Hand-over note after the visit to an integrator who equips electronics factories.

He needs a mobile magazine transfer robot: a driverless carrier that fetches circuit-board magazines, trays and bins, drives them through clean production rooms, and hands them over by itself at machines and unpowered racks. People push trolleys there today. He fits each robot to one customer's site, so he wants to teach heights and stations himself and do all service on the spot with hand tools.

- Loads: up to 35 kg, 400 x 320 mm on plan, long side into the rack, 250 mm high.
- Places: 600 to 1,200 mm above the floor. Two side ledges carry the load; between them a slot 220 mm wide and 120 mm high is free under it.
- The robot stops 100 mm short of the rack. The load's middle belongs 230 mm behind the rack's front edge, within 5 mm.
- Once docked, a pick or a set-down takes 30 s at most.
- Travel at 1 m/s, over 5 mm floor joints and 5 % ramps.
- 8 h on a charge. The site's docks serve 51.2 V packs.
- Over everything at most 1,200 long, 650 wide and 2,100 mm high. It turns on the spot within 1,300 mm.
- At most 400 kg empty, for the raised floor.
- People share the aisles and may reach toward the load: ISO 3691-4, with personnel protection to PL d.
- Clean room: surfaces that wipe clean, no fans, an antistatic path to the floor.

We expect 60 a year. It is a mid-priced product: buyers compare, but a stopped line costs them more than the robot.

Our shop is a usual small-series machine builder's: welding, machining, sheet metal and printing in house, with suppliers for castings, mouldings, extrusions, gears, grinding, springs, electronics and coatings.

## Design

The load is 343 N, and its middle has to land 100 + 230 = 330 mm beyond the robot's side. That overhang, from a body under 650 mm wide, shapes everything else.

**A stage longer than the body is wide**

The slot under the load suits a telescopic fork: a blade slides in, lifts and draws back. I make the cabinet 1,035 x 550 mm. From the bay to the rack the blade must travel some 550 mm; I give it 611.

A usual fork moves its blade twice as far as its middle stage, which would then run out 305 mm. A 610 mm stage would leave its two rear roller pairs, and the front pairs, 40 mm apart, would carry the whole moment. So I gear the blade up. A pinion on the stage rolls on a fixed rack, a belt takes its turn forward, and a 53-tooth gear drives the blade's rack against the pinion's 23 teeth. The blade moves 1 + 53/23 = 3.3 times as far as the stage, which needs only 185 mm.

The stage is still longer than the cabinet is wide. Fixed square to the body, it would need about 650 mm over walls and bumpers, which is the whole allowance. A third stage would add play and depth in the slot. I put the fork on a turntable and stow it lengthwise. The stage's tail swings on a radius of 310 mm, so the pivot sits 48 mm in front of the cabinet's middle, where the rear wall is 321 mm away. The nose sweeps 91 mm beyond the opening, which leaves 9 of the 100 mm stand-off.

**Carrying 35 kg at arm's length**

At full stretch the load hangs 619 mm from the pivot: 343 x 0.619 = 212 N m. A sealed crossed-roller ring, 165 mm across, takes it in a turned steel seat, because the 6.35 mm platform alone would flex. Its hollow middle passes the fork's cables.

The blade's main rollers are 71 mm apart, with the load 133.5 mm ahead. The front pair carries 343 + 343 x 133.5/71 = 988 N, or 494 N a roller, against a static rating of 2.7 kN. The tracks see high contact pressure, so the middle stage is 42CrMo4 at 30 HRC; aluminium would dent. Uprights, blade and plain bar are 6061.

The blade needs about 40 N for friction and gentle acceleration. Its drive is limited to about 115 N, 140 at most, which the belt bears and which also limits a pinch. At 61 mm/s on the stage the blade makes 200 mm/s. The turn's 200 W servo gives 0.64 x 90 x 0.87 = 50 N m; swinging about 2 kg m2 up to 90 degrees a second in 0.3 s takes 10.

For the lift, a single column would hold the platform 435 mm from its middle and let it droop. I guide and drive both ends, with two ball screws tied by a toothed belt. Full reach then puts 212/0.14/4 = 380 N on each size 20 guide block. I estimate 104 kg moving, or 1,020 N. The 750 W servo gives 2.39 x 2 pi/0.010 x 0.85 = 1,270 N. The screws run back freely, so each has its own 3 N m brake; one alone needs 1.6 N m to hold everything if a belt breaks.

**Standing firm, yet gripping the floor**

Sprung castors would let the body lean as the fork goes out. I fix four castors rigidly and spring the two driven wheels instead. Two springs and the unit's weight put about 825 N on each tyre, nearly half the laden robot between them. At the foot of a 5 % ramp a wheel drops 10.6 mm and keeps 825 - 2 x 8.9 x 10.6 = 635 N. Pushing two 75 mm castors up a 5 mm joint takes about 600 N at 382 kg laden, or 24 N m a wheel; the 400 W servos with 20:1 hub reducers give 23, and 68 for a moment.

About the castor line, taken with the castors trailed inward, the load tips with 343 x 0.483 = 166 N m against 347 x 9.81 x 0.184 = 626. The wheel springs take back 825 x (0.417 - 0.049) = 304 of that and the fork's own overhang about 60, which leaves 96. At 300 kg only 10 would be left, and the far castors would carry next to nothing. If they lift, the far wheel's springs relax and the lean should stop within a few millimetres; a loaded reach has to prove it. I allow no less than 340 kg, where 340 x 9.81 x 0.184 = 614 N m keeps 84 in hand. Should the first robot weigh less, each one gets a steel bar, screwed to the floor plate behind the bay's rear tube, where 13 kg fits.

**Hands near an open bay**

A door over a 755 x 1,148 mm opening would cost time at every transfer and rub particles loose. I leave the bay open behind a type 4 light curtain, which blanks only the beams that fork and load shade. Near the sill, or with the fork not stowed, the lift creeps at 20 mm/s. The wheels get torque only with the fork in and stowed. Two scanners on a diagonal and two safety edges guard travel. Outside the curtain the turning nose or the moving lift can crush a hand against the rack, so the scanners must also watch beside the docked robot and stop lift, turn and fork; their fields have to be worked out.

**Sixty a year**

That volume pays for no hard tooling. Chassis, upper frame and hood are welded from laser-cut, bent sheet and sawn tube, then powder coated. The rail pads are milled after welding, both of an end frame in one set-up, since a weldment won't hold rails parallel. Plates are laser-cut; bars are sawn and drilled in jigs; round pieces are turned; gears are hobbed. Two finger covers are printed. Servos, reducers, screws, guides, bearings, castors, battery and safety units are bought.

Six flexible cables reach the carriage through an energy chain of 60 mm radius, 7.5 times the thickest one. A metal shield holds them clear of the liner's slot.

The chassis is built first, and the deck is drawn down onto the wheel springs. Then come upper frame, lift, liners and hood. Fork and platform are finished on a bench and enter through the opening. What service needs goes on last: hatches, roof lid, side covers and end covers. Battery and electrical plate slide out sideways.

**Against the brief**

- Payload 35 kg: met by calculation for fork, turntable (2 x 212/0.124 = 3.4 kN on a ring for about 50 static) and lift; standing firm at full reach is to be tested.
- Load size: met. Its corners swing on 273 mm inside 321, and a load lifted 15 mm off a 1,200 mm ledge passes 30 mm under the bay lamp.
- Heights: met, 545 to 1,345 mm at the blade's top.
- Depth: met, 375 mm in work against 330. Stand-off: not shown yet. Only 9 mm are to spare as the fork turns, so the docking error must stay below that; if it measures more, the stage has to be shorter.
- Slot: met. The gear cover hangs 85 mm below the blade's top, about 100 with the blade lowered, and the fork is under 170 mm wide.
- Within 5 mm: to be tested. I expect 1.8 mm of side play at the tip and 1.0 along the fork, before docking error.
- 30 s: about 20 by calculation, to be tested. Places under about 680 mm are slower because of the creep zone: at 600 mm, 90 mm down and 60 up add 150/20 = 7.5 s. That comes close to 30, so this cycle has to be worked out step by step.
- Speed: met, 1.2 m/s. Joints: met by calculation for torque; the tyres need a grip of 600/1,650 = 0.36, to be tested. Ramp: to be tested. At its crest the wheels need 10.6 mm of rise and have 10, so for a moment they stand on their stops; the guide posts' shoulders must sit higher before release.
- 8 h: not shown yet. A new pack gives 51.2 x 50 x 0.8/245 = 8.4 h until the robot docks at 20 %, but ageing will eat that margin. A 40 Ah pack would last only 6.7 h. The 50 Ah one is a quarter larger, so it is 462 mm long and lies across nearly the whole chassis. The draw is to be measured, since 256 W would leave just 8 h. An aged pack needs more capacity, or charging between jobs if the buyer agrees. Docks: the voltage suits; he must also tell us their contacts' layout.
- Size: met, 1,065 x 578 x 1,884 mm over buttons, bumpers and towers. Turning circle: met, 1,154 mm.
- Mass: met by my running sum, 347 kg. Many bought parts are in it with estimated weights, so the first robot gets weighed.
- PL d and ISO 3691-4: missed for now. I have planned scanners 46 mm across, in holes of 64, while type 3 units are about 80 mm and 500 g. That needs another bracket and cap, or another safeguard, before ordering. The light curtain is only some 50 mm in front of the platform, where ISO 13855 asks for at least 100, so one of them must move, as far as the stopping times demand.
- Clean room: coated skins, no fans and antistatic tyres are met; the path to the tyres runs through greased bearings and is to be measured. The fork's racks and slides stay open, so particle shedding is to be tested. Behind the sill the bay is open down to the floor plate, which is harder to wipe. So that nobody has to wipe round six cables there, they lie under a smooth sheet cover, which lifts out through the opening once its two screws are undone.
- Teaching: lift, turn and fork have absolute encoders, but the software for heights and stations isn't shown and has to be written and tried. Service: met; covers, battery and electrical units come off with hand tools. Pressed bearings and bushes would need a press, so spare gears, ball screws and wheel carriers come with theirs in place, and spare hangers with bearings and geared shaft fitted. The lift brakes have no hand release, because the load would fall; after a curtain trip the lift can only creep up. To free a trapped hand, each ball screw ends in a 10 mm hexagon, on which a spanner winds the lift either way against its closed brakes, 10 mm a turn. The near one stands behind the screen hatch, which pulls off without tools. Two screw brakes of 3 N m, about 3 in the servo and 1.6 of load make some 11 N m, or 55 N on a 200 mm spanner. A ratchet spanner comes with each robot.
- Price: not costed; bought parts and shop hours still have to be added up.

The model that follows doesn't have the larger scanners, the curtain's greater distance or the higher shoulders yet, and they hold up its release.

design.py (build123d, millimetres) builds the pieces and their assembly, and ends with product, the parts list, where each made piece names the folder of its shop programs. Its other words: bodies: what moves as one, the first standing still; joins: how the copies of a body hold; joints: a tree, each at 0 in the pose drawn; stops: copies that meet at the end of a range; couples: gears, screws, belts and cables; rolls: how it runs on the floor; springs: their two ends; cables: drawn only; order: each copy with the way it comes from, and how far; show: about six seconds of the product at work; along: threaded on before the wire is fixed; carries: the load of its use; yearly: how many are made in a year; spec: the ratings, loads, sizes and flows of such a product; turn: leaves its place by turning; drives: what moves each axis; tools: tool points with their payload. Part 1 of 6:

FILE: design.py
"""Mobile magazine transfer robot: a differential-drive chassis, and a cabinet with lift, turntable and telescopic fork."""

import math

from build123d import *


# ---------------------------------------------------------------- stock and fasteners
SKIN, SHEET, STRAP = 1.52, 1.9, 3.04
PLATE5, PLATE6, PLATE10, PLATE13 = 4.76, 6.35, 9.53, 12.7
INCH = 25.4
CLEAR = {3: 3.4, 4: 4.5, 5: 5.5, 6: 6.6, 8: 9, 10: 11}
PITCH = {3: 0.5, 4: 0.7, 5: 0.8, 6: 1, 8: 1.25, 10: 1.5}
LEAD_IN, PRESS, JOURNAL_PRESS, SLIP = 0.4, 0.02, 0.01, 0.02  # bearing seats N7, journals m5, sliding ends h8
CLINCH = {4: (5.4, 7.9, 2), 6: (8.7, 11, 4)}  # self-clinching nuts: hole, body, height
RIVET_NUT_HOLE, RIVET_NUT_HEAD, RIVET_NUT_LONG = 7, 8.6, 12  # M5, small countersunk head
EDGE_BREAK = 0.3  # on every cut edge of the large sheets, brushed on the flat blank before it is bent, welded or coated
SUNK_HEAD = 2.24  # head diameter of an ISO 10642 screw, in thread diameters
DOWEL_FIT = 0.02  # a dowel's hole is reamed so much under where it is pressed, and over where it slips
UP, DOWN, RIGHT, LEFT, BACK, FRONT = (0, 0, 1), (0, 0, -1), (1, 0, 0), (-1, 0, 0), (0, 1, 0), (0, -1, 0)
BOTH = (-1, 1)

# ---------------------------------------------------------------- outer sizes
LENGTH, WIDTH, HEIGHT, CORNER = 1035, 550, 1650, 55
END, SIDE = LENGTH / 2, WIDTH / 2
CORNER_X, CORNER_Y = END - CORNER, SIDE - CORNER
SKIRT_Z, SHOULDER_Z, CHASSIS_Z, CABINET_Z = 35, 165, 200, 238
SHOULDER = CHASSIS_Z - SHOULDER_Z  # the shoulders slope at 45 degrees
SEAM_X, SEAM_GAP = 363, 0.5
SIDE_SCOOP_X, END_SCOOP_Y, SCOOP_RUN = 412, 166, 42
LIGHT_Z, LIGHT_HIGH, LIGHT_LEG, LIGHT_PROUD, LIGHT_DEEP = 139.5, 15, 30, 1.5, 9
PORT_Z, PORT_WIDE, PORT_HIGH, PORT_PANE = 110, 78, 40, 3
BUMPER_Z, BUMPER_HIGH, BUMPER_PROUD, BUMPER_SCREW_Z, BUMPER_LEAD_Y, BUMPER_SLEEVE = 34, 20, 10, 47, 80, 7
BUMPER_RAIL, BUMPER_WALL, BUMPER_BARB, BUMPER_GROOVE = 5, 1, 0.6, (8.6, 3.5)  # the bumper's carrier rail, and the room behind the rubber for its screws' heads
LIDAR_X, LIDAR_Y, LIDAR_Z, LIDAR_HOLE, LIDAR_SCREWS = 476, -226, 150, 64, 30
LIDAR_STUDS, STUD_LONG, COVER_LIFT = [(-32, -16), (17, 29), (-28, 29)], 55, 30  # an end cover is lifted over its lidar, then drawn off
STOP_HOLE, AERIAL_HOLE = 22.5, 6.5  # panel hole for 22 mm push buttons, IEC 60947-5-1
END_STOP_Y, SIDE_STOP_X, AERIAL_X = -135, 384, 394
OPENING_WIDE, SILL_Z, HEADER_Z = 755, 368, 1516
HATCH, HATCH_Z, HATCH_GAP = 305, 1325, 1
HATCH_PINS, MAGNET_CIRCLE, MAGNET_D, HATCH_SWITCH_X, HATCH_SWITCH_LONG, DRIVE_HATCH_Z = 280, 282, 16, 60, 25, CABINET_Z + HATCH / 2
LID, LID_SCREWS = (660, 250), (300, 115)  # over the drives
GRID_DEEP, GRID_WIDE, GRID_Z, GRID_SCREW_Z = 24, 15, (SILL_Z - 10, HEADER_Z + 14), (400, 940, 1480)  # the light curtain in the jambs
GRID_SLOT = 4  # the curtain's outer screws float 2 each way along the jamb
LINER_Y = SIDE - SKIN - 2
GRID_Y = LINER_Y - GRID_WIDE
WINDOW_WIDE, WINDOW_HIGH, WINDOW_Z, PANE = 302, 396, 922, 4
SCREEN_WIDE, SCREEN_HIGH, SCREEN_CUT, SCREEN_DEEP, SCREEN_SCREWS = 226, 163, (215, 152), 24, (150, 90)
FRONT_STOP, END_STOP, BAY_STOP = (432, 1085), (177, 1044), (250, 1058)
TOWER_X, TOWER_Y, TOWER_SCREWS = 450, -203, 54
LINER_X, SLOT_Y, SLOT_WIDE, SLOT_Z = 388, 168, 87, (298, 1510)
STRIP_X, STRIP_Y, STRIP_WIDE, STRIP_DEEP = 374, 166, 52, 12

# ---------------------------------------------------------------- chassis frame
BASE_Z = 36
BASE_TOP = BASE_Z + PLATE6
BULKHEAD_X, BULKHEAD_FLANGE, DECK_SCREW_IN, DECK_SCREW_Y = (95, 345), 40, 26, (-130, 0, 130)
FLANGE_Y, WEB_Y, WEB_HIGH = 165, 28, 66
DECK_Z, DECK_LONG, DECK_WIDE = CHASSIS_Z + 0.5, 810, 440
DECK_TOP = DECK_Z + PLATE5
GRILLE_AT, GRILLE_PITCH, GRILLE_HOLE = (-296, 168), 13, 8  # in the deck, over the speaker
DUCT_Y, DUCT, DUCT_Z = (-120, 0, 120), (88, 60), 151  # cable ways through the bulkheads
RISER_X, RISER_Y, RISER_D = 320, 105, 50
CASTOR_X, CASTOR_Y, CASTOR_Z, CASTOR_D, CASTOR_TRAIL, CASTOR_SCREWS, CASTOR_WEB_Y = 425.5, 204, 105, 75, 20, 60, 135
LUG_END_Y, LUG_SIDE_X = 140, 380
SIDE_SCREW_X, SIDE_SCREW_Y = (-300, -130, 130, 300), 263.5
BAY_X = (BULKHEAD_X[0] + PLATE5 + BULKHEAD_X[1]) / 2
BATTERY, BATTERY_WELL, BATTERY_SOCKETS = (230, 462, 120), (60, 178, 50), (-168, -136, -104, -72)  # sockets for the load, charging, the key switch and CAN
CLAMP_WIDE, CLAMP_SCREWS = 80, (50, 492)
PANEL_LIFT, PANEL_SIZE, PANEL_SCREWS = 14, (234, 410), (200, 460)
PANEL_TOP = BASE_TOP + PANEL_LIFT + SHEET
STANDOFF_D, STANDOFF_LONG = 4.2, 10
BOARD, BOARD_SCREWS, BOARD_Y, BOARD_LIFT, BOARD_THICK = (120, 80), (110, 70), 135, STANDOFF_LONG - SHEET, 1.6
BOARD_HOLES = [(i * BOARD_SCREWS[0] / 2, j * BOARD_SCREWS[1] / 2) for i in (-1, 0, 1) for j in BOTH]
BOARD_TERMINALS = {"J1": (-38, 30), "J2": (-38, -30), "J3": (38, -30), "J4": (-16, -30), "J5": (16, -30), "J6": (38, 30), "J7": (16, 30), "J8": (-2.5, -17)}
PORT_BRACKET_X, PORT_FOOT_SCREW, PORT_SCREWS, CHARGER_DEEP = 478, (497, 56), 50, 29
LOOM_AT, LOOM_HOLE, PULLEY_HOLE = (-230, 70), 50, 60
LOCAL_Z, POWER_Z, TRUNK_Z, ATTIC_Z = 156, 172, 174, 1636  # the planes that cables run in

# ---------------------------------------------------------------- wheel units
WHEEL_D, WHEEL_WIDE, WHEEL_Y, WHEEL_RATIO, WHEEL_SCREWS = 160, 45, 210, 20, 103
AXLE_Z, CARRIER_Y, WHEEL_RISE, WHEEL_DROP = WHEEL_D / 2, 173, 10, 16
CARRIER_TOP, REDUCER_SCREWS = 118, (80, 36)
GUIDE_X, GUIDE_Y, GUIDE_D, BUSH_D, BUSH_LONG = 68, CARRIER_Y + INCH / 2, 14, 18, 22
# 8.9 N/mm and 380 N each: a tyre carries 825 N, and still 635 N at the foot of a 5 % ramp. The robot climbs sills of 5 mm.
SPRING_D, SPRING_WIRE, SPRING_COILS, SPRING_FREE, SPRING_FITTED = 26, 3.5, 15, 125, DECK_Z - CARRIER_TOP

# ---------------------------------------------------------------- servos and gearboxes
# flange, length with brake and encoder, pilot, bolt circle, screw, shaft, shaft length
WHEEL_SERVO, AXIS_SERVO, LIFT_SERVO = (60, 135, 50, 70, 5, 14, 30), (60, 115, 50, 70, 5, 14, 30), (80, 160, 70, 90, 6, 19, 40)
SERVO_FLANGE, SERVO_SOCKETS = 8, (38, 10)  # the sockets for power and encoder, from the back
GEARBOX_RATIO, GEARBOX_PILOT, GEARBOX_SCREWS, GEARBOX_SHAFT, GEARBOX_REACH = 30, 40, 52, 14, 33
GEARBOX_INPUT = (115, -37.5)  # the servo's flange, from the output's axis and face
INPUT_SCREW, COUPLING_SCREW = (-10.5, 4, 11), (-10.5, 3, 5.5)  # the seats of the clamping screws
COUPLING_D, COUPLING_HUB, COUPLING_GAP, COUPLING_Z = 30, 11, 13, 22  # jaw coupling size 14, from the gearbox's face
KEY, KEY_TOP, KEYWAY_TOP = 5, 9, 9.3  # DIN 6885 key for a 14 mm shaft
LIFT_KEYS, LIFT_KEY_LONG = {12: (4, 7.5), 19: (6, 12)}, 16  # DIN 6885 keys by shaft: width, and top from the axis; a hub's keyway is 0.3 deeper

# ---------------------------------------------------------------- upper frame and lift
FLOOR_Z = 240
FLOOR_TOP = FLOOR_Z + PLATE5
TUBE, POST_WIDE, TUBE_WALL, TUBE_CORNER = 38.1, 50.8, 2.4, 4
POST_X, FRAME_TOP = 445, 1563
POST_GAP = 2 * SLOT_Y - POST_WIDE
TUBE_TOP, CEILING_Z = FLOOR_TOP + TUBE, FRAME_TOP - TUBE
LINER_SCREW_X, CEILING_SCREW_X, PILLAR_X, BUFFER_X = 360, 250, 300, 399
RIB_WIDE, RIB_HIGH, PILLAR_SPIGOT = 32, 18, 10
TAB_X, TAB_Y, SILL_Y, SILL_SCREW_X, SILL_SCREW_Y = 250, 255, 240, (-280, 0, 280), 205  # the sill's steel ends 25 before the platform, a finger's gap by ISO 13854
SILL_LONG, SILL_LIP = OPENING_WIDE - 2, (22, 18, 3)
RAIL_Z, RAIL_LONG, RAIL_PITCH, RAIL_WIDE, RAIL_HIGH, GUIDE_HIGH = 290, 1060, 60, 20, 17.5, 30  # size 20 profile rail, ISO 12090
RAIL_HOLES = [20 + k * RAIL_PITCH for k in range(RAIL_LONG // RAIL_PITCH + 1)]
RAIL_X = POST_X - PLATE10
PAD_Y, PAD_SHOULDER = (-11.4, 14), PLATE13 - PLATE10
BLOCK_Z, BLOCK_SCREWS, BLOCK_THREAD = (390, 530), (32, 36), 6
PIVOT_Y = -48
LIFT_DOWN, LIFT_UP, LEAD, BUFFER_HIGH = 30, 770, 10, 25  # at its lowest the fork's plate is 32 above the sill
SHELF_X, LOWER_SHELF_Z, UPPER_SHELF_Z = 408, 297, 1260
SEAT_D, SEAT_SCREWS, SEAT_HIGH, SEAT_SPIGOT, TOP_SEAT_HIGH = 54, 45, 26, 36, 20
BRAKE_D, BRAKE_HIGH, BRAKE_SCREWS, BRAKE_PILOT, BRAKE_CAP, BRAKE_HUB = 72, 24, 62, 25, 40, 48
BRAKE_Z, BRAKE_KEY_Z, BRAKE_SET_Z = UPPER_SHELF_Z + PLATE10 + TOP_SEAT_HIGH, 12, 44
WIND_HEX = (10, 14)  # across flats, and high: on it a spanner winds the lift against its closed brakes
SEAT_HOLE = 5.1  # for M4: the seats are lined up with the nut at each end of the stroke
SHELF_TOP, SHIM = LOWER_SHELF_Z + PLATE10, (8, 4.2, 0.5)  # shims of 0.2 to 0.8 take up 0.75 degrees of weld pull; a step of 0.01 is 0.2 at the top bearing
SEAT_Z = SHELF_TOP + SHIM[2]
SCREW_Z = SEAT_Z + SEAT_HIGH  # the ball screw's lower shoulder
SCREW_TOP = UPPER_SHELF_Z + PLATE10 + 1.5
NUT_Z, NUT_HOUSING, NUT_D, NUT_CIRCLE, HOUSING_SCREWS = 425, (54, 68, 40), 36, 47, (52, 24)  # ball nut 20 x 10, DIN 69051
NUT_BORE, NUT_ANGLES = NUT_D + 0.1, (45, 90, 135, 225, 270, 315)
LIFT_TEETH, LIFT_BELT_WIDE, LONG_BELT_Z, MOTOR_BELT_Z = 30, 15, 260, 283
LIFT_MOTOR_AT, MOTOR_PLATE_SCREWS = (-452, PIVOT_Y + 109), (56, 104)
LIMIT_AT, TOP_BUFFER_AT = (12, -45), (15, 27)  # from the ball screw's axis, outward and along y
LIMIT_SCREWS, LIMIT_SLOT, LIMIT_EARLY = (16, -22), (24, 102), 6  # the limit sensors switch 6 before the buffers touch
SENSOR_LONG, SENSOR_GAP = 30, 1
LOOP_X, LOOP_Y, LOOP_Z, LOOP_SLOT = 442, (8, 128), (1205, 400), (44, 15)  # the energy chain hangs in a loop of R60: its fixed end, then its moving end
CHAIN_WIDE, CHAIN_THICK, CHAIN_END, CHAIN_SCREWS, CHAIN_DIP = 58, 23, 20, 51, (2, 122)
TROUGH_Y, TROUGH_SCREWS = LOOP_Y[0] - CHAIN_THICK / 2, (45, -13)
LOOP_PASS_Y, LOOP_PASS_Z, LOOP_PASS_HIGH, LOOP_DOWN_X, MOTOR_SLOT_Y = 132.5, 463, 46, 322, 60
CHAIN_BRACKET_SCREWS, SHIELD_SCREWS = [(100, LOOP_Z[1] + z) for z in (-6, 14)], [(115, LOOP_PASS_Z + z) for z in (-15, 15)]
LOOP_CABLES, MOTOR_CABLES = [(-18.5, 5), (-11, 8), (-2, 8), (5.5, 5), (12, 4), (17.5, 5)], [(-10, 13), (10, 6)]  # place along the slot, diameter
BELT_COVER, BELT_COVER_Y, BELT_COVER_FLANGE, BELT_COVER_SCREWS = (770, 78, 32), PIVOT_Y - 8, 18, (560, 98)
BELT_GUARD_X, BELT_GUARD_Y, BELT_GUARD_WIDE, BELT_GUARD_SCREWS = -LINER_X, 36, 102, (14, 70)
CABLE_COVER_X, CABLE_COVER_Y, CABLE_COVER_SCREWS = (-348, -196), (38, 147), [(-325, 26.5), (-215, 26.5)]  # from the far liner's foot to past the grommet
TENSIONER_AT, TENSIONER_D, TENSIONER_HUB, TENSIONER_THROW = (78, -11.5), 36, (26, 25.4), 9  # from the far screw; it takes up 1896 to 1903 of belt
BELT_PITCH, BELT_THICK, BELT_CORD = 5, 2.5, 0.57  # HTD 5M

# ---------------------------------------------------------------- carriage and turntable
END_PLATE_X, END_PLATE_Z, END_PLATE_WIDE = RAIL_X - GUIDE_HIGH, (TUBE_TOP + BUFFER_HIGH + LIFT_DOWN, 572), 428
PLATFORM_Z, PLATFORM_LONG, PLATFORM_WIDE = 419, 740, 430
PLATFORM_TOP = PLATFORM_Z + PLATE6
BEAM_WIDE, BEAM_HIGH = 38.1, 31.75
BEAM_Z, BEAM_Y = PLATFORM_Z - BEAM_HIGH, (PLATFORM_WIDE - BEAM_WIDE) / 2
BEAM_SCREW_X, CROSS_X, CROSS_SCREW_Y = (-220, -110, 0, 110, 220), 110, (-150, -60, 40, 150)
ARM_X, ARM_Y, ARM_HIGH, ARM_SCREW_X, ARM_END_SCREWS = 300, 202, 38.1, (315, 355), 20
ARM_FLOAT = 1.2  # each way, between platform and arms, for the welded frame's tolerance
RING_BORE, RING_D, RING_HIGH, RING_INNER_SCREWS, RING_OUTER_SCREWS = 80, 165, 22, 97, 148  # crossed-roller ring RU124
RING_SCREWS, RING_COUNTERBORE = 10, (9.5, 5.4)
RING_SEAT_D, RING_SEAT_BORE, RING_SEAT_THICK, RING_SEAT_SKIRT, RING_SEAT_PILOT, RING_SEAT_SCREWS = 192, 124, 12, 14, 134, (178, 8)
RING_Z, HUB_D = PLATFORM_Z - RING_SEAT_THICK - RING_HIGH, 112
TURN_RANGE, TURN_STOP_R, TURN_STOP_HIGH, DOWEL_D = 95, 90, 4.3, 6
TURN_MODULE, RING_TEETH, TURN_TEETH, TURN_FACE, RING_GEAR_HIGH, TURN_HUB = 2, 66, 22, 14, 16, 10
TURN_Y = PIVOT_Y + TURN_MODULE * (RING_TEETH + TURN_TEETH) / 2
TURN_PLATE_Z, TURN_PLATE_SCREWS = RING_Z - 35, 84
STOW_TURN, STOW_CIRCLE, STOW_ANGLES = 90, 118, (140, 40)  # two sensors under the ring gear; both see a mark only when the fork lies along the body
GUARD_Y = (PIVOT_Y - RING_SEAT_D / 2 - 4, TURN_Y + 62)

# ---------------------------------------------------------------- fork
FORK_X, FORK_PLATE_TOP, FORK_PLATE_LONG, FORK_PLATE_WIDE = -17, 443, 590, 138
FORK_PLATE_Z = FORK_PLATE_TOP - PLATE13
LOBE_WIDE, LOBE_LONG, LOBE_RUN = 204, 124, 28
SPARE_HOLES, SPARE_HOLE_Y = 36, (132, 177)
FOOT_X, FOOT_WIDE, FOOT_SCREWS, FOOT_TIE_X = (-54, 62), 38.1, 20, 42
UPRIGHT_LONG, UPRIGHT_GAP, UPRIGHT_Z, UPRIGHT_TOP = 570, 24, FORK_PLATE_TOP + INCH, 562
UPRIGHT_OUT = UPRIGHT_GAP / 2 + PLATE10
FOOT_Y = (UPRIGHT_LONG - FOOT_WIDE) / 2
FORK_MODULE, PINION_TEETH, IDLER_TEETH, FORK_FACE = 1.5, 20, 36, 14
GEAR_Y, PINION_Z = -70, 483
IDLER_Z = PINION_Z + FORK_MODULE * (PINION_TEETH + IDLER_TEETH) / 2
RACK_Z, RACK_TEETH, RACK_SIDE = IDLER_Z + FORK_MODULE * IDLER_TEETH / 2, 124, 12.7
RACK_Y = GEAR_Y - 96 * math.pi * FORK_MODULE
MIDDLE_Y, MIDDLE_WIDE, MIDDLE_TOP = (-535, 75), 101.6, 568
MIDDLE_Z, CHANNEL_WIDE, CHANNEL_TOP = MIDDLE_TOP - INCH, 45, RACK_Z - FORK_MODULE + RACK_SIDE
RACK_SCREW_Y = [46 - 111.5 * k for k in range(6)]
ROLLER_D, ROLLER_WIDE, ROLLER_Z, ROLLER_PLAY, ROLLER_END_GAP = 13, 9.5, 555.3, 0.1, 0.6  # cam followers
SIDE_GUIDE_Y, WEAR_STRIP, WEAR_STRIP_Z = (-302, 30), (112, 6), 565.3  # plastic pads take the side loads
SIDE_PLAY, STRIP_PLAY = 0.1, 0.15  # at each side: the middle stage on its pads, and the blade on its wear strips
BASE_ROLLER_Y, BLADE_ROLLER_Y, NOSE_ROLLER_Y, TRACK_RAMP = (-322, -282, 10, 50), (-517, -446), -660, (10, 1)
BLADE_Y, BLADE_WIDE, BLADE_Z, BLADE_SCREW_PITCH = (-863, -438), 150, 569, 50
BLADE_MID, BLADE_LONG = sum(BLADE_Y) / 2, BLADE_Y[1] - BLADE_Y[0]
BLADE_SCREW_Y = [BLADE_SCREW_PITCH * k for k in range(-4, 5)]
BAR_IN, BAR_WIDE, BAR_HIGH = 53.3, 12.7, 22.225
BAR_X = BAR_IN + BAR_WIDE / 2
INNER_GROOVE, OUTER_GROOVE = UPRIGHT_OUT + ROLLER_WIDE + ROLLER_END_GAP, BAR_IN - ROLLER_WIDE - ROLLER_END_GAP
TRANSFER_MODULE, TRANSFER_TEETH, BLADE_GEAR_TEETH, BAR_TEETH, BLADE_PULLEY_TEETH, BLADE_BELT_WIDE = 1, 23, 53, 146, 20, 9
BAR_PITCH_Z = BLADE_Z - BAR_HIGH + TRANSFER_MODULE
MESH_ROOM = 0.25  # the blade gear stands so much low: its mesh has 0.36 of room, and the laden blade sinks 0.16 there
TRANSFER_Z = BAR_PITCH_Z - TRANSFER_MODULE * BLADE_GEAR_TEETH / 2 - MESH_ROOM
HANGER_Y, HANGER_X, HANGER_SCREWS, HANGER_LONG = (11, -429), (33, 27.5), (51, 60), (60, 80)  # rear, front
HANGER_THICK, HANGER_BOSS, HANGER_FLANGE, HANGER_SCREW_X, HANGER_WEB, BELT_X = 25, 34, 9, 37.5, 6, 69
SHROUD, SHROUD_BORE, SHROUD_LOW = 9.5, 28, 8.5  # the rear hanger reaches round the transfer pinion, down to 2 above its rack
CASE_LOW, CASE_CORNER, CASE_TOP, CASE_X = (21.5, 31), (4, 31), 24, 79.5  # the covers of the rear pulley and of the blade gear, from their shafts and the fork's middle
CASE_WALL, CASE_BOSS, CASE_SLOT, CASE_NOTCH = 2, 10.5, (12, 19.5), (38, 10)
HANGER_SLOT, HANGER_SHIFT = 7, 2  # the front hanger slides 5.5 back to take the belt, and 1.5 forward to tighten it
JACK_BLOCK, JACK_IN, JACK_X, JACK_GAP, JACK_SCREWS = (19.05, 20, 9.525), 31.5, 46, 7, 10
JACK_Y = HANGER_Y[1] + HANGER_LONG[1] / 2 + JACK_GAP + JACK_BLOCK[1] / 2
SIDE_RACK_TEETH, SIDE_RACK_THICK, SIDE_RACK_SCREWS, SIDE_RACK_SCREW_Z = 68, 7.94, (15, 105, 195), 503.5
SIDE_RACK_Y = HANGER_Y[0] - 5.5 * math.pi * TRANSFER_MODULE
BLADE_RATIO = BLADE_GEAR_TEETH / TRANSFER_TEETH
FORK_IN, FORK_OUT = 180, 5  # the middle stage; the blade's tip goes 3.3 times as far, 610 in all
STOP_PIN_D, STOP_PIN_Z = 10, 536.5
STOP_PIN_Y = (HANGER_Y[0] - (HANGER_LONG[0] + STOP_PIN_D) / 2 - FORK_OUT, HANGER_Y[0] + (HANGER_LONG[0] + STOP_PIN_D) / 2 + FORK_IN)
GROOVE_STOP_Y = BLADE_ROLLER_Y[1] + FORK_IN * BLADE_RATIO + (ROLLER_D + 7) / 2
MOTOR_BRACKET_X, MOTOR_BRACKET_SCREW = FORK_X - 86, (-74, 40)
PINION_REACH, PINION_KEY_Z = 45.5, -36.5  # the pinion's keyed end, from the fork's middle
HOME_AT, HOME_SCREW_Y, HOME_SCREW_Z, HOME_Z = (-40, 241), 231, (492, 503), 518
MAST_X, MAST_Y, MAST_TOP, MAST_TOE, BLADE_SENSOR_Z = (-104, 72), (-180, 154), (548, 568), (-45, 43), 558  # the front and the rear sensor mast
MAST_SCREWS = [[(-56, s * 25) for s in BOTH], [(x, 0) for x in (49, 60)]]

# ---------------------------------------------------------------- electrical units
# length, width, height, sockets in a row, rows; each has an ear at both ends
UNITS = {
    "Navigation computer": (170, 120, 55, 6, 2),
    "Servo drive": (140, 35, 62, 7, 1),
    "Safety controller": (190, 45, 70, 10, 2),
    "Safety module": (180, 45, 62, 9, 2),
    "Converter": (130, 38, 70, 2, 1),
    "Radio switch": (110, 30, 40, 5, 1),
    "Release unit": (66, 38, 70, 3, 2),
    "Contactor": (100, 40, 60, 5, 1),
    "Main fuse": (90, 28, 35, 3, 1),
    "Inertial unit": (40, 30, 20, 1, 1),
    "Speaker": (60, 36, 50, 1, 1),
    "Floor camera": (50, 50, 40, 1, 1),
    "Module controller": (200, 90, 50, 10, 2),
    "Sensor hub": (54, 36, 20, 3, 2),
    "Docking sensor": (54, 30, 20, 1, 1),
    "Load sensor": (54, 20, 20, 1, 1),
}
EAR, EAR_THICK, SOCKET_HIGH = 7, 3, 8
# name, x, y, turned by
BASE_UNITS = [("Contactor", 410, -64, 90), ("Contactor", 410, 64, 90), ("Main fuse", 452, 0, 90), ("Converter", -410, -48, 90), ("Release unit", -410, 80, 90), ("Radio switch", -452, 11, 90),
              ("Floor camera", 0, 0, 0)]
PANEL_UNITS = [("Navigation computer", -BAY_X, -135, 0), ("Servo drive", -BAY_X, -48, 0), ("Servo drive", -BAY_X, -3, 0), ("Safety controller", -BAY_X, 48, 0),
               ("Inertial unit", -135, 135, 90), ("Speaker", -312, 135, 90)]
ATTIC_UNITS = [("Servo drive", -190, 80, 0), ("Servo drive", 190, 80, 0), ("Servo drive", 190, -80, 0), ("Module controller", -170, -80, 0), ("Safety module", 0, 80, 0)]
MAST_UNITS = {"Sensor hub": 471, "Docking sensor": 508, "Load sensor": 536}  # heights on the front mast
LAMP, LAMP_SCREWS = (640, 60, 28), 660


# ---------------------------------------------------------------- helpers
def at(point, way=UP, x_way=None):
    """A place with its z axis along way."""
    return Location(Plane(origin=point, x_dir=x_way, z_dir=way))


def grid(long, wide, z=0, x=0, y=0):
    """The four corners of a rectangle."""
    return [(x + i * long / 2, y + j * wide / 2, z) for i in BOTH for j in BOTH]


def circle(d, count=4, z=0, x=0, y=0, angles=None):
    """Points on a bolt circle, half a step off the x axis."""
    angles = angles or [(k + 0.5) * 360 / count for k in range(count)]
    return [(x + d / 2 * math.cos(math.radians(a)), y + d / 2 * math.sin(math.radians(a)), z) for a in angles]


def ears(units, z):
    """The screw holes of electrical units."""
    return [tuple((Pos(x, y, z) * Rot(Z=turn) * Pos(s * (UNITS[name][0] / 2 + EAR), 0)).position) for name, x, y, turn in units for s in BOTH]


def block(x, y, z, mode=Mode.ADD):
    """A box between two values on each axis; one number is a size about zero."""
    spans = [sorted(v) if isinstance(v, tuple) else (-v / 2, v / 2) for v in (x, y, z)]
    with Locations(tuple(low for low, high in spans)):
        Box(*(high - low for low, high in spans), align=Align.MIN, mode=mode)


def bosses(d, points, high, way=UP):
    """Round bosses that stand on the points."""
    with Locations(*(at(p, way) for p in points)):
        Cylinder(d / 2, high, align=(Align.CENTER, Align.CENTER, Align.MIN))


def holes(d, points, deep, way=UP):
    """Holes that start at the points, in a face that looks along way."""
    with Locations(*(at(p, way) for p in points)):
        Cylinder(d / 2, deep, align=(Align.CENTER, Align.CENTER, Align.MAX), mode=Mode.SUBTRACT)


def blind_threads(size, points, deep, way=UP):
    """Blind tapped holes, drilled two pitches deeper than the thread."""
    holes(size, points, deep, way)
    holes(size - PITCH[size], points, deep + 2 * PITCH[size], way)


def seats(d, points, deep, way=UP):
    """Bores for bearings, bushes and pilots, each with a lead-in."""
    holes(d, points, deep, way)
    with Locations(*(at(p, way) for p in points)):
        Cone(d / 2, d / 2 + LEAD_IN, LEAD_IN, align=(Align.CENTER, Align.CENTER, Align.MAX), mode=Mode.SUBTRACT)


def countersunk(d, head, points, deep, way=UP):
    """Holes with a countersink of 90 degrees."""
    holes(d, points, deep, way)
    with Locations(*(at(p, way) for p in points)):
        Cone(d / 2, head / 2, (head - d) / 2, align=(Align.CENTER, Align.CENTER, Align.MAX), mode=Mode.SUBTRACT)


def sunk_holes(size, points, deep, way=UP):
    """Clearance holes for ISO 10642 screws."""
    countersunk(CLEAR[size], SUNK_HEAD * size, points, deep, way)


def outline(plane, points, radius=0):
    """A closed outline of straight lines, its corners rounded."""
    with BuildSketch(plane) as sketch:
        with BuildLine():
            Polyline(*points, close=True)
        make_face()
        if radius:
            fillet(sketch.vertices(), radius)
    return sketch.sketch


def turned(profile, mode=Mode.ADD):
    """Revolves (radius, z) points about z."""
    revolve(outline(Plane.XZ, profile), Axis.Z, mode=mode)


def bent(plane, points, thick, radius=None):
    """The section of a bent sheet: points run along one face, with the metal on their left; the inside radius is one thickness unless given."""
    radius, points = radius or thick, [Vector(p) for p in points]
    ways = [(b - a).normalized() for a, b in zip(points, points[1:])]
    lefts = [Vector(-w.Y, w.X) for w in ways]
    other = [p + (a + b) * (thick / (1 + a.dot(b))) for p, a, b in zip(points, [lefts[0], *lefts], [*lefts, lefts[-1]])]
    with BuildSketch(plane) as sketch:
        with BuildLine():
            Polyline(*points, *other[::-1], close=True)
        make_face()
        for near, far, a, b in zip(points[1:], other[1:], ways, ways[1:]):
            outer, inner = (near, far) if a.cross(b).Z > 0 else (far, near)
            fillet(sketch.vertices().sort_by_distance(inner)[0], radius)
            fillet(sketch.vertices().sort_by_distance(outer)[0], radius + thick)
    return sketch.sketch


BACKLASH = 0.04  # every tooth is cut so much thin; the blade then has 1.0 of play along the fork, and its tip 1.8 to each side at full reach


def spur(plane, module, teeth):
    """An involute wheel of 20 degrees with a tooth on the x axis."""
    pitch, angle = module * teeth / 2, math.radians(20)
    base, root, tip = pitch * math.cos(angle), pitch - 1.25 * module, pitch + module
    involute = lambda r: math.tan(math.acos(base / r)) - math.acos(base / r)
    half = lambda r: (math.pi * module - 2 * BACKLASH) / (4 * pitch) + involute(pitch) - involute(max(r, base))
    polar = lambda r, a: (r * math.cos(a), r * math.sin(a))
    start, step = max(base, root), 2 * math.pi / teeth
    radii = [start + (tip - start) * (k / 4) ** 1.5 for k in range(5)]
    with BuildLine() as tooth:
        for side in BOTH:
            Spline(*(polar(r, side * half(r)) for r in radii))
            if root < base:
                Line(polar(root, side * half(root)), polar(base, side * half(base)))
        ThreePointArc(polar(tip, -half(tip)), polar(tip, 0), polar(tip, half(tip)))
        ThreePointArc(polar(root, half(root)), polar(root, step / 2), polar(root, step - half(root)))
    with BuildSketch(plane) as sketch:
        make_face([Rot(Z=k * 360 / teeth) * edge for k in range(teeth) for edge in tooth.edges()])
    return sketch.sketch


def rack(module, teeth, high):
    """The side of a rack along x, its teeth up and its pitch line at z = 0."""
    pitch, slope = math.pi * module, math.tan(math.radians(20))
    half = lambda z: pitch / 4 + BACKLASH / 2 + z * slope
    gap = [(-half(module), module), (-half(-1.25 * module), -1.25 * module), (half(-1.25 * module), -1.25 * module), (half(module), module)]
    gaps = [((k + 0.5) * pitch + x, z) for k in range(teeth) for x, z in gap]
    return outline(Plane.XZ, [(0, module - high), (0, module), *gaps, (teeth * pitch, module), (teeth * pitch, module - high)])


def pulley_radius(teeth):
    return teeth * BELT_PITCH / (2 * math.pi) - BELT_CORD


# ---------------------------------------------------------------- chassis frame
DECK_SCREWS = [(s * x, y, DECK_TOP) for s in BOTH for x in (BULKHEAD_X[0] + PLATE5 - DECK_SCREW_IN, BULKHEAD_X[1] + DECK_SCREW_IN) for y in DECK_SCREW_Y]
SIDE_SCREWS = [(x, s * SIDE_SCREW_Y) for s in BOTH for x in SIDE_SCREW_X]


def make_base_plate():
    """Carries the whole chassis."""
    with BuildPart() as part:
        with BuildSketch():
            RectangleRounded(LENGTH - 2 * SKIN - 1, WIDTH - 2 * SKIN - 3.5, CORNER - SKIN)
            with GridLocations(2 * CASTOR_X, 2 * CASTOR_Y, 2, 2):
                Circle(CASTOR_D / 2 + CASTOR_TRAIL + 3.5, mode=Mode.SUBTRACT)
            for s in BOTH:
                with Locations((0, s * (WHEEL_Y + 40))):
                    RectangleRounded(WHEEL_D, 101, 4, mode=Mode.SUBTRACT)
                with Locations((0, s * GUIDE_Y)):
                    RectangleRounded(104, 44, 4, mode=Mode.SUBTRACT)
                with Locations((0, s * 108)):
                    RectangleRounded(68, 144, 4, mode=Mode.SUBTRACT)
            Circle(15, mode=Mode.SUBTRACT)
        extrude(amount=PLATE6)
        holes(CLEAR[8], grid(2 * GUIDE_X, 2 * GUIDE_Y, PLATE6), PLATE6)
        holes(4, [(x, y, PLATE6) for x, y in SIDE_SCREWS] + ears(BASE_UNITS, PLATE6), PLATE6)
        holes(5, grid(*PANEL_SCREWS, PLATE6, -BAY_X) + grid(2 * PORT_FOOT_SCREW[0], 2 * PORT_FOOT_SCREW[1], PLATE6), PLATE6)
        holes(5, grid(*CLAMP_SCREWS, PLATE6, BAY_X), PLATE6)
    return part.part


def make_bulkhead():
    """Stands across the base plate."""
    high, half = DECK_Z - BASE_TOP, SIDE - 12
    with BuildPart() as part:
        extrude(bent(Plane.XZ, [(BULKHEAD_FLANGE, high), (0, high), (0, 0)], PLATE5), FLANGE_Y, both=True)
        extrude(outline(Plane.YZ, [(-half, 0), (half, 0), (half, high - 36), (half - 23, high - 13), (23 - half, high - 13), (-half, high - 36)]), PLATE5, dir=RIGHT)
        with BuildSketch(Plane.YZ):
            with Locations(*((y, DUCT_Z - BASE_TOP) for y in DUCT_Y)):
                RectangleRounded(*DUCT, 8)
        extrude(amount=PLATE5, mode=Mode.SUBTRACT)
        holes(CLINCH[6][0], [(DECK_SCREW_IN, y, high) for y in DECK_SCREW_Y], PLATE5)
    return part.part


def make_web():
    """Two of these tie the inner bulkheads together between the wheel motors."""
    with BuildPart() as part:
        with BuildSketch():
            Rectangle(2 * BULKHEAD_X[0], WEB_HIGH)
        extrude(amount=PLATE5)
    return part.part


def make_castor_bracket():
    """A shelf over each castor, welded to base plate and bulkhead."""
    high = CASTOR_Z + PLATE6 - BASE_TOP
    with BuildPart() as part:
        extrude(bent(Plane.YZ, [(46, high), (CASTOR_WEB_Y - CASTOR_Y, high), (CASTOR_WEB_Y - CASTOR_Y, 0)], PLATE6, 9), CASTOR_X - BULKHEAD_X[1] - PLATE5, both=True)
        holes(6, grid(CASTOR_SCREWS, CASTOR_SCREWS, high), PLATE6)
        holes(5, [(CASTOR_X - LIDAR_X - x, -CASTOR_Y - LIDAR_Y - y, high) for x, y in LIDAR_STUDS], PLATE6)
    return part.part


def make_lug():
    """Takes a screw of bumper rail and end cover."""
    with BuildPart() as part:
        block(24, (BASE_TOP - BUMPER_SCREW_Z, 10), (-PLATE5, 0))
        holes(4, [(0, 0, 0)], PLATE5)
    return part.part


def make_deck():
    with BuildPart() as part:
        with BuildSketch():
            RectangleRounded(DECK_LONG, DECK_WIDE, 6)
            with Locations(LOOM_AT):
                Circle(LOOM_HOLE / 2, mode=Mode.SUBTRACT)
            with Locations(GRILLE_AT), GridLocations(GRILLE_PITCH, GRILLE_PITCH, 5, 5):
                Circle(GRILLE_HOLE / 2, mode=Mode.SUBTRACT)
        extrude(amount=PLATE5)
        sunk_holes(6, [(x, y, PLATE5) for x, y, z in DECK_SCREWS], PLATE5)
        holes(CLEAR[8], grid(2 * GUIDE_X, 2 * GUIDE_Y, PLATE5), PLATE5)
    return part.part


def pillar(d, high, edge=0.5, bore=0):
    """The profile of a plain turned piece with broken edges."""
    return [(bore / 2, 0), (d / 2 - edge, 0), (d / 2, edge), (d / 2, high - edge), (d / 2 - edge, high), (bore / 2, high)]


RISER_PROFILE = pillar(RISER_D, FLOOR_Z - DECK_TOP, bore=10)


def make_riser():
    """Holds the cabinet above the lidars' plane."""
    with BuildPart() as part:
        turned(RISER_PROFILE)
    return part.part


def make_battery_tray():
    half = BATTERY[0] / 2 + 2 + SHEET
    with BuildPart() as part:
        extrude(bent(Plane.XZ, [(-half, 30), (-half, 0), (half, 0), (half, 30)], SHEET), BATTERY[1] / 2, both=True)
    return part.part


def make_battery_clamp():
    """One stands at each end of the battery, which slides out sideways when it is off."""
    half, high, screw = BATTERY[1] / 2, BATTERY[2] + SHEET + STRAP, CLAMP_SCREWS[1] / 2
    with BuildPart() as part:
        extrude(bent(Plane.YZ, [(half - 20, high), (half, high), (half, 0), (screw + 11, 0)], STRAP), CLAMP_WIDE / 2, both=True)
        with BuildSketch():
            with Locations(*((s * CLAMP_SCREWS[0] / 2, screw) for s in BOTH)):
                SlotCenterToCenter(4, CLEAR[5], rotation=90)
        extrude(amount=STRAP, mode=Mode.SUBTRACT)
    return part.part


def make_electrical_plate():
    """Stands on its own feet, and slides out sideways between two bulkheads."""
    points = [(-PANEL_SCREWS[1] / 2 - 10, 0), (-PANEL_SIZE[1] / 2, 0), (-PANEL_SIZE[1] / 2, PANEL_LIFT)]
    top = PANEL_LIFT + SHEET
    with BuildPart() as part:
        extrude(bent(Plane.YZ, points + [(-y, z) for y, z in points[::-1]], SHEET), PANEL_SIZE[0] / 2, both=True)
        holes(CLEAR[5], grid(*PANEL_SCREWS, SHEET), SHEET)
        holes(CLINCH[4][0], [(x + BAY_X, y, z) for x, y, z in ears(PANEL_UNITS, top)], SHEET)
        holes(STANDOFF_D, [(x, y + BOARD_Y, top) for x, y in BOARD_HOLES], SHEET)
    return part.part


def make_interface_board():
    """Fuses and shares out the 24 V rail."""
    with BuildPart() as part:
        with BuildSketch():
            Rectangle(*BOARD)
        extrude(amount=BOARD_THICK)
        holes(3.2, [(x, y, BOARD_THICK) for x, y in BOARD_HOLES], BOARD_THICK)
    return part.part


def make_port_bracket():
    """Holds the depth camera or the charging contacts behind an end cover's port."""
    with BuildPart() as part:
        extrude(bent(Plane.XZ, [(0, PORT_Z - BASE_TOP + 18), (0, 0), (29, 0)], STRAP), PORT_FOOT_SCREW[1] + 10, both=True)
        holes(CLEAR[5], [(PORT_FOOT_SCREW[0] - PORT_BRACKET_X, s * PORT_FOOT_SCREW[1], STRAP) for s in BOTH], STRAP)
        holes(CLEAR[4], [(0, s * PORT_SCREWS / 2, PORT_Z - BASE_TOP) for s in BOTH], STRAP, LEFT)
        holes(24, [(0, 0, PORT_Z - BASE_TOP)], STRAP, LEFT)
    return part.part


def make_lidar_bracket():
    """Stands on the chassis on three studs, and is levelled between their nuts."""
    with BuildPart() as part:
        with BuildSketch() as sketch:
            add(outline(Plane.XY, [(-41, -25), (25, -25), (25, 38), (-41, 38)]))
            corners = sketch.vertices().sort_by_distance((25, -25))
            fillet(corners[0], 24)
            fillet([sketch.vertices().sort_by_distance(corner.center())[0] for corner in corners[1:]], 6)
        extrude(amount=STRAP, dir=DOWN)
        holes(CLEAR[3], [(0, s * LIDAR_SCREWS / 2, 0) for s in BOTH], STRAP)
        holes(CLEAR[5], [(x, y, 0) for x, y in LIDAR_STUDS], STRAP)
    return part.part


# ---------------------------------------------------------------- chassis covers
SLOPE_Z, DIAGONAL = SHOULDER_Z + SHOULDER / 2, math.sqrt(0.5)
END_STOP_AT = at((END - SHOULDER / 2, END_STOP_Y, SLOPE_Z), (1, 0, 1))
SIDE_STOP_AT = at((SIDE_STOP_X, SIDE - SHOULDER / 2, SLOPE_Z), (0, 1, 1))
AERIAL_AT = at((AERIAL_X, SHOULDER / 2 - SIDE, SLOPE_Z), (0, -1, 1), RIGHT)
BUMPER_SCREWS = [((END, s * LUG_END_Y, BUMPER_SCREW_Z), RIGHT) for s in BOTH] + [((LUG_SIDE_X, s * SIDE, BUMPER_SCREW_Z), (0, s, 0)) for s in BOTH]
CORNERS = [Pos(CORNER_X, CORNER_Y, LIGHT_Z), Pos(CORNER_X, -CORNER_Y, LIGHT_Z) * Rot(Z=-90)]
LIGHT_CHORD = 2 * DIAGONAL * (CORNER + LIGHT_LEG)  # the lens's width, seen along the corner's diagonal
SCOOP_SLANT, RELIEF = SCOOP_RUN / SHOULDER, 0.8


def corner_band(outer, inner, leg):
    """A band round a corner whose centre is the origin, with straight legs toward -x and -y."""
    return bent(Plane.XY, [(outer, -leg), (outer, outer), (-leg, outer)], outer - inner, inner)


def shoulder(plane, out):
    """The section of a wall that is folded in at the shoulder."""
    return bent(plane, [(out, SHOULDER_Z - 5), (out, SHOULDER_Z), (out - SHOULDER, CHASSIS_Z)], SKIN)

def make_end_wall():
    """Wraps one end of the chassis, with three shoulders folded in; both ends take the same wall."""
    edge = [(RELIEF, SHOULDER_Z - 2), (RELIEF, SHOULDER_Z + RELIEF / SCOOP_SLANT), (SCOOP_RUN, CHASSIS_Z)]
    notch = lambda half: [(s * (half + run), z) for s in BOTH for run, z in edge[::s]]
    with BuildPart() as part:
        extrude(bent(Plane.XY.offset(SKIRT_Z), [(SEAM_X, -SIDE), (END, -SIDE), (END, SIDE), (SEAM_X, SIDE)], SKIN, CORNER - SKIN), CHASSIS_Z - SKIN - SKIRT_Z, dir=UP)
        extrude(outline(Plane.YZ.offset(END), notch(END_SCOOP_Y)), SKIN, dir=LEFT, mode=Mode.SUBTRACT)
        extrude(outline(Plane.XZ, notch(SIDE_SCOOP_X)), SIDE, both=True, mode=Mode.SUBTRACT)
        extrude(shoulder(Plane.XZ, END), END_SCOOP_Y, both=True)
        for plane in (Plane.YZ.offset(SEAM_X), Plane((SEAM_X, 0, 0), FRONT, LEFT)):
            extrude(shoulder(plane, SIDE), SIDE_SCOOP_X - SEAM_X, dir=RIGHT)
        for place in CORNERS:
            extrude(place * corner_band(CORNER + 1, CORNER - 3, LIGHT_LEG), LIGHT_HIGH / 2 + 0.2, both=True, mode=Mode.SUBTRACT)
        with BuildSketch(Plane.YZ.offset(END)):
            with Locations((0, PORT_Z)):
                RectangleRounded(PORT_WIDE, PORT_HIGH, 2)
        extrude(amount=-SKIN, mode=Mode.SUBTRACT)
        for place, d in ((END_STOP_AT, STOP_HOLE), (SIDE_STOP_AT, STOP_HOLE), (AERIAL_AT, AERIAL_HOLE)):
            holes(d, [place.position], SKIN, place.z_axis.direction)
        for point, way in BUMPER_SCREWS:
            holes(CLEAR[4], [point], SKIN, way)
        holes(BUMPER_SLEEVE, [(END, BUMPER_LEAD_Y, BUMPER_SCREW_Z)], SKIN, RIGHT)  # for the bumper's lead
    return part.part


def cheek(inner, outer, foot):
    """A triangle folded down from the cap's edge, which closes the side of a scoop; its other edges leave a groove for the weld."""
    inner, outer, foot = Vector(*inner, CHASSIS_Z), Vector(*outer, CHASSIS_Z), Vector(*foot, SHOULDER_Z)
    along = (outer - inner).normalized()
    down = (foot - inner - along * (foot - inner).dot(along)).normalized()
    out = Vector(down.X, down.Y).normalized()
    start, end, tip = inner + along * 1.5, outer - along * 3.2, foot + (inner - foot).normalized() * 1.5 + (outer - foot).normalized() * 0.5
    extrude(bent(Plane(start, out, out.cross(Vector(UP))), [(2 * down.dot(out), 2 * down.Z), (0, 0), (-4, 0)], SKIN), (end - start).length, dir=along)
    face = Plane(start, along, out * down.Z - Vector(UP) * down.dot(out))
    extrude(outline(face, [tuple(face.to_local_coords(p))[:2] for p in (start + down * 2, end + down * 2, tip)]), SKIN, dir=face.z_dir)


def make_end_cap():
    """Welded onto the end wall and ground flush; the lidar stands through it, and it lifts past the deck."""
    back, slant = SHOULDER + SKIN * DIAGONAL, 1.5 * math.hypot(1, SCOOP_SLANT)
    scoop = lambda out, half: [(out - run, s * (half + slant + (SHOULDER - run) * SCOOP_SLANT)) for s, run in ((1, back), (1, -1), (-1, -1), (-1, back))]
    with BuildPart() as part:
        with BuildSketch(Plane.XY.offset(CHASSIS_Z)):
            RectangleRounded(LENGTH, WIDTH, CORNER)
            with Locations((SEAM_X, 0)):
                Rectangle(LENGTH, 2 * WIDTH, align=(Align.MAX, Align.CENTER), mode=Mode.SUBTRACT)
            RectangleRounded(DECK_LONG + 3, DECK_WIDE + 3, 7.5, mode=Mode.SUBTRACT)
            with Locations((LIDAR_X, LIDAR_Y)):
                Circle(LIDAR_HOLE / 2, mode=Mode.SUBTRACT)
        extrude(amount=-SKIN)
        for points in (scoop(END, END_SCOOP_Y), *([(x, s * y) for y, x in scoop(SIDE, SIDE_SCOOP_X)] for s in BOTH)):
            extrude(outline(Plane.XY.offset(CHASSIS_Z), points), SKIN, dir=DOWN, mode=Mode.SUBTRACT)
        for s in BOTH:
            cheek((END - SHOULDER, s * END_SCOOP_Y), (END, s * (END_SCOOP_Y + SCOOP_RUN)), (END, s * END_SCOOP_Y))
            cheek((SIDE_SCOOP_X, s * (SIDE - SHOULDER)), (SIDE_SCOOP_X + SCOOP_RUN, s * SIDE), (SIDE_SCOOP_X, s * SIDE))
    return part.part


def make_side_cover():
    """Slides in under the deck and is screwed from below."""
    low = BASE_Z - SKIN
    with BuildPart() as part:
        extrude(bent(Plane.YZ, [(SIDE - 18, low), (SIDE, low), (SIDE, SHOULDER_Z), (SIDE - SHOULDER, CHASSIS_Z), (DECK_WIDE / 2 - 6, CHASSIS_Z)], SKIN), SEAM_X - SEAM_GAP, both=True)
        holes(CLEAR[4], [(x, SIDE_SCREW_Y, BASE_Z) for x in SIDE_SCREW_X], SKIN)
    return part.part


def make_corner_lens():
    """Stands through the cover's slot; its ears are bonded behind the wall."""
    with BuildPart() as part:
        extrude(corner_band(CORNER + LIGHT_PROUD, CORNER - LIGHT_DEEP, LIGHT_LEG + 10), LIGHT_HIGH / 2, both=True)
        with BuildSketch(Plane.XY.offset(-LIGHT_HIGH / 2)):
            Rectangle(3 * LIGHT_CHORD, LIGHT_CHORD - 2.4, rotation=45)
        extrude(amount=LIGHT_HIGH, mode=Mode.INTERSECT)
        extrude(corner_band(CORNER - SKIN, CORNER - LIGHT_DEEP, LIGHT_LEG + 14), LIGHT_HIGH / 2, both=True)
    return part.part


def make_port_window():
    with BuildPart() as part:
        with BuildSketch():
            RectangleRounded(PORT_WIDE + 20, PORT_HIGH + 16, 4)
        extrude(amount=PORT_PANE)
    return part.part


# ---------------------------------------------------------------- wheel units
CARRIER_EAR = BASE_TOP + WHEEL_DROP - AXLE_Z
BUSH_SEATS = [(s * GUIDE_X, CARRIER_TOP - AXLE_Z, INCH / 2) for s in BOTH]


def make_wheel_carrier():
    """Servo on its face z = 0, hub reducer on the other."""
    top, ear, half = CARRIER_TOP - AXLE_Z, CARRIER_EAR, GUIDE_X + 17
    with BuildPart() as part:
        extrude(outline(Plane.XY, [(-half, top), (-half, ear), (-48, ear), (-40, -34), (40, -34), (48, ear), (half, ear), (half, top)], 7), INCH, dir=UP)
        for z, way in ((INCH, UP), (0, DOWN)):
            seats(WHEEL_SERVO[2], [(0, 0, z)], INCH / 2, way)
        blind_threads(WHEEL_SERVO[4], circle(WHEEL_SERVO[3]), 13.5, DOWN)
        holes(CLEAR[6], grid(*REDUCER_SCREWS, INCH), INCH)
        seats(BUSH_D, BUSH_SEATS, top - ear, BACK)
        holes(8.5, [(INPUT_SCREW[0], top, INPUT_SCREW[2])], top, BACK)  # reaches the reducer's clamping screw
    return part.part


GUIDE_STOP, GUIDE_LONG = CARRIER_TOP + WHEEL_RISE - BASE_TOP, DECK_Z - BASE_TOP
GUIDE_PROFILE = [(0, 0), (GUIDE_D / 2 - 0.8, 0), (GUIDE_D / 2 - 0.025, 0.8), (GUIDE_D / 2 - 0.025, GUIDE_STOP), (8.5, GUIDE_STOP), (8.5, GUIDE_LONG - 1), (7.5, GUIDE_LONG), (0, GUIDE_LONG)]


def make_guide_post():
    """The carrier slides on its thin end, 0.05 under the bush."""
    with BuildPart() as part:
        turned(GUIDE_PROFILE)
        blind_threads(8, [(0, 0, GUIDE_LONG)], 18)
        blind_threads(8, [(0, 0, 0)], 18, DOWN)
    return part.part


def make_wheel_spring():
    return ring(SPRING_D, SPRING_D - 2 * SPRING_WIRE, SPRING_FITTED)


# ---------------------------------------------------------------- upper frame
GUARD_SCREWS = [(BELT_GUARD_X + BELT_GUARD_SCREWS[0], BELT_GUARD_Y + s * BELT_GUARD_SCREWS[1] / 2) for s in BOTH]
TENSIONER = (TENSIONER_AT[0] - RAIL_X, PIVOT_Y + TENSIONER_AT[1])
TENSIONER_SCREW = (TENSIONER[0] + TENSIONER_THROW, TENSIONER[1])


def make_floor_plate():
    """The lift's pulleys go on through its two end holes, which are then plugged."""
    with BuildPart() as part:
        with BuildSketch():
            RectangleRounded(LENGTH - 2 * SKIN - 5, WIDTH - 2 * SKIN - 5, CORNER - SKIN - 2.5)
            with Locations(LOOM_AT):
                Circle(LOOM_HOLE / 2, mode=Mode.SUBTRACT)
            with Locations(*((s * RAIL_X, PIVOT_Y) for s in BOTH)):
                Circle(PULLEY_HOLE / 2, mode=Mode.SUBTRACT)
        extrude(amount=PLATE5)
        holes(CLEAR[10], grid(2 * RISER_X, 2 * RISER_Y, PLATE5), PLATE5)
        holes(4, grid(2 * TAB_X, 2 * TAB_Y, PLATE5) + [(x, -SILL_SCREW_Y, PLATE5) for x in SILL_SCREW_X], PLATE5)
        holes(4, grid(*BELT_COVER_SCREWS, PLATE5, y=BELT_COVER_Y) + [(x, y, PLATE5) for x, y in [*GUARD_SCREWS, *CABLE_COVER_SCREWS, TENSIONER_SCREW]], PLATE5)
    return part.part


def box_tube(plane, wide, high):
    with BuildSketch(plane) as sketch:
        RectangleRounded(wide, high, TUBE_CORNER)
        RectangleRounded(wide - 2 * TUBE_WALL, high - 2 * TUBE_WALL, TUBE_CORNER - TUBE_WALL, mode=Mode.SUBTRACT)
    return sketch.sketch


def make_post():
    with BuildPart() as part:
        extrude(box_tube(Plane.XY, TUBE, POST_WIDE), FRAME_TOP - FLOOR_TOP)
    return part.part


def make_long_tube():
    """Two lie on the floor plate and two, turned over, carry the ceiling."""
    with BuildPart() as part:
        extrude(box_tube(Plane.YZ, TUBE, TUBE), POST_X, both=True)
        points = [(s * x, 0, TUBE / 2) for s in BOTH for x in (CEILING_SCREW_X, LINER_SCREW_X, BUFFER_X)]
        countersunk(RIVET_NUT_HOLE, RIVET_NUT_HEAD, points, TUBE_WALL)
    return part.part


def make_cross_tube():
    with BuildPart() as part:
        extrude(box_tube(Plane.YZ, TUBE, TUBE), POST_GAP / 2, both=True)
    return part.part


def make_rail_pad():
    """Gives a rail its seat, datum shoulder and threads on the post. Both pads of an end frame are milled in one set-up after welding, with the frame lying flat on the gantry's table."""
    with BuildPart() as part:
        block((0, RAIL_LONG), PAD_Y, (-PLATE10, PAD_SHOULDER))
        block((0, RAIL_LONG), (PAD_Y[0], RAIL_WIDE / 2), (0, PAD_SHOULDER), Mode.SUBTRACT)
        holes(5, [(x, 0, 0) for x in RAIL_HOLES], PLATE10)
    return part.part


PILLAR_HIGH = HEIGHT - SKIN - RIB_HIGH - FRAME_TOP
ROOF_PILLAR_PROFILE = [*pillar(18, PILLAR_HIGH)[:-1], (PILLAR_SPIGOT / 2, PILLAR_HIGH), (PILLAR_SPIGOT / 2, PILLAR_HIGH + 5), (2, PILLAR_HIGH + 12), (0, PILLAR_HIGH + 12)]


def make_roof_pillar():
    """Its tapered spigot finds the roof's rib as the hood is let down."""
    with BuildPart() as part:
        turned(ROOF_PILLAR_PROFILE)
    return part.part


def shelf_outline(reach):
    """A shelf between two posts: the ball screw's axis is the origin, and x points to the cabinet's end."""
    return outline(Plane.XY, [(SHELF_X - RAIL_X, -POST_GAP / 2 - PIVOT_Y), (reach, -POST_GAP / 2 - PIVOT_Y), (reach, POST_GAP / 2 - PIVOT_Y), (SHELF_X - RAIL_X, POST_GAP / 2 - PIVOT_Y)])


MOTOR_ON_SHELF = (-LIFT_MOTOR_AT[0] - RAIL_X, LIFT_MOTOR_AT[1] - PIVOT_Y)
LIMIT_HOLES = [(LIMIT_AT[0] + s * LIMIT_SCREWS[0] / 2, LIMIT_AT[1] + LIMIT_SCREWS[1], PLATE10) for s in BOTH]
TROUGH_HOLES = [(LOOP_X - RAIL_X + s * TROUGH_SCREWS[0] / 2, TROUGH_SCREWS[1] - PIVOT_Y, PLATE10) for s in BOTH]
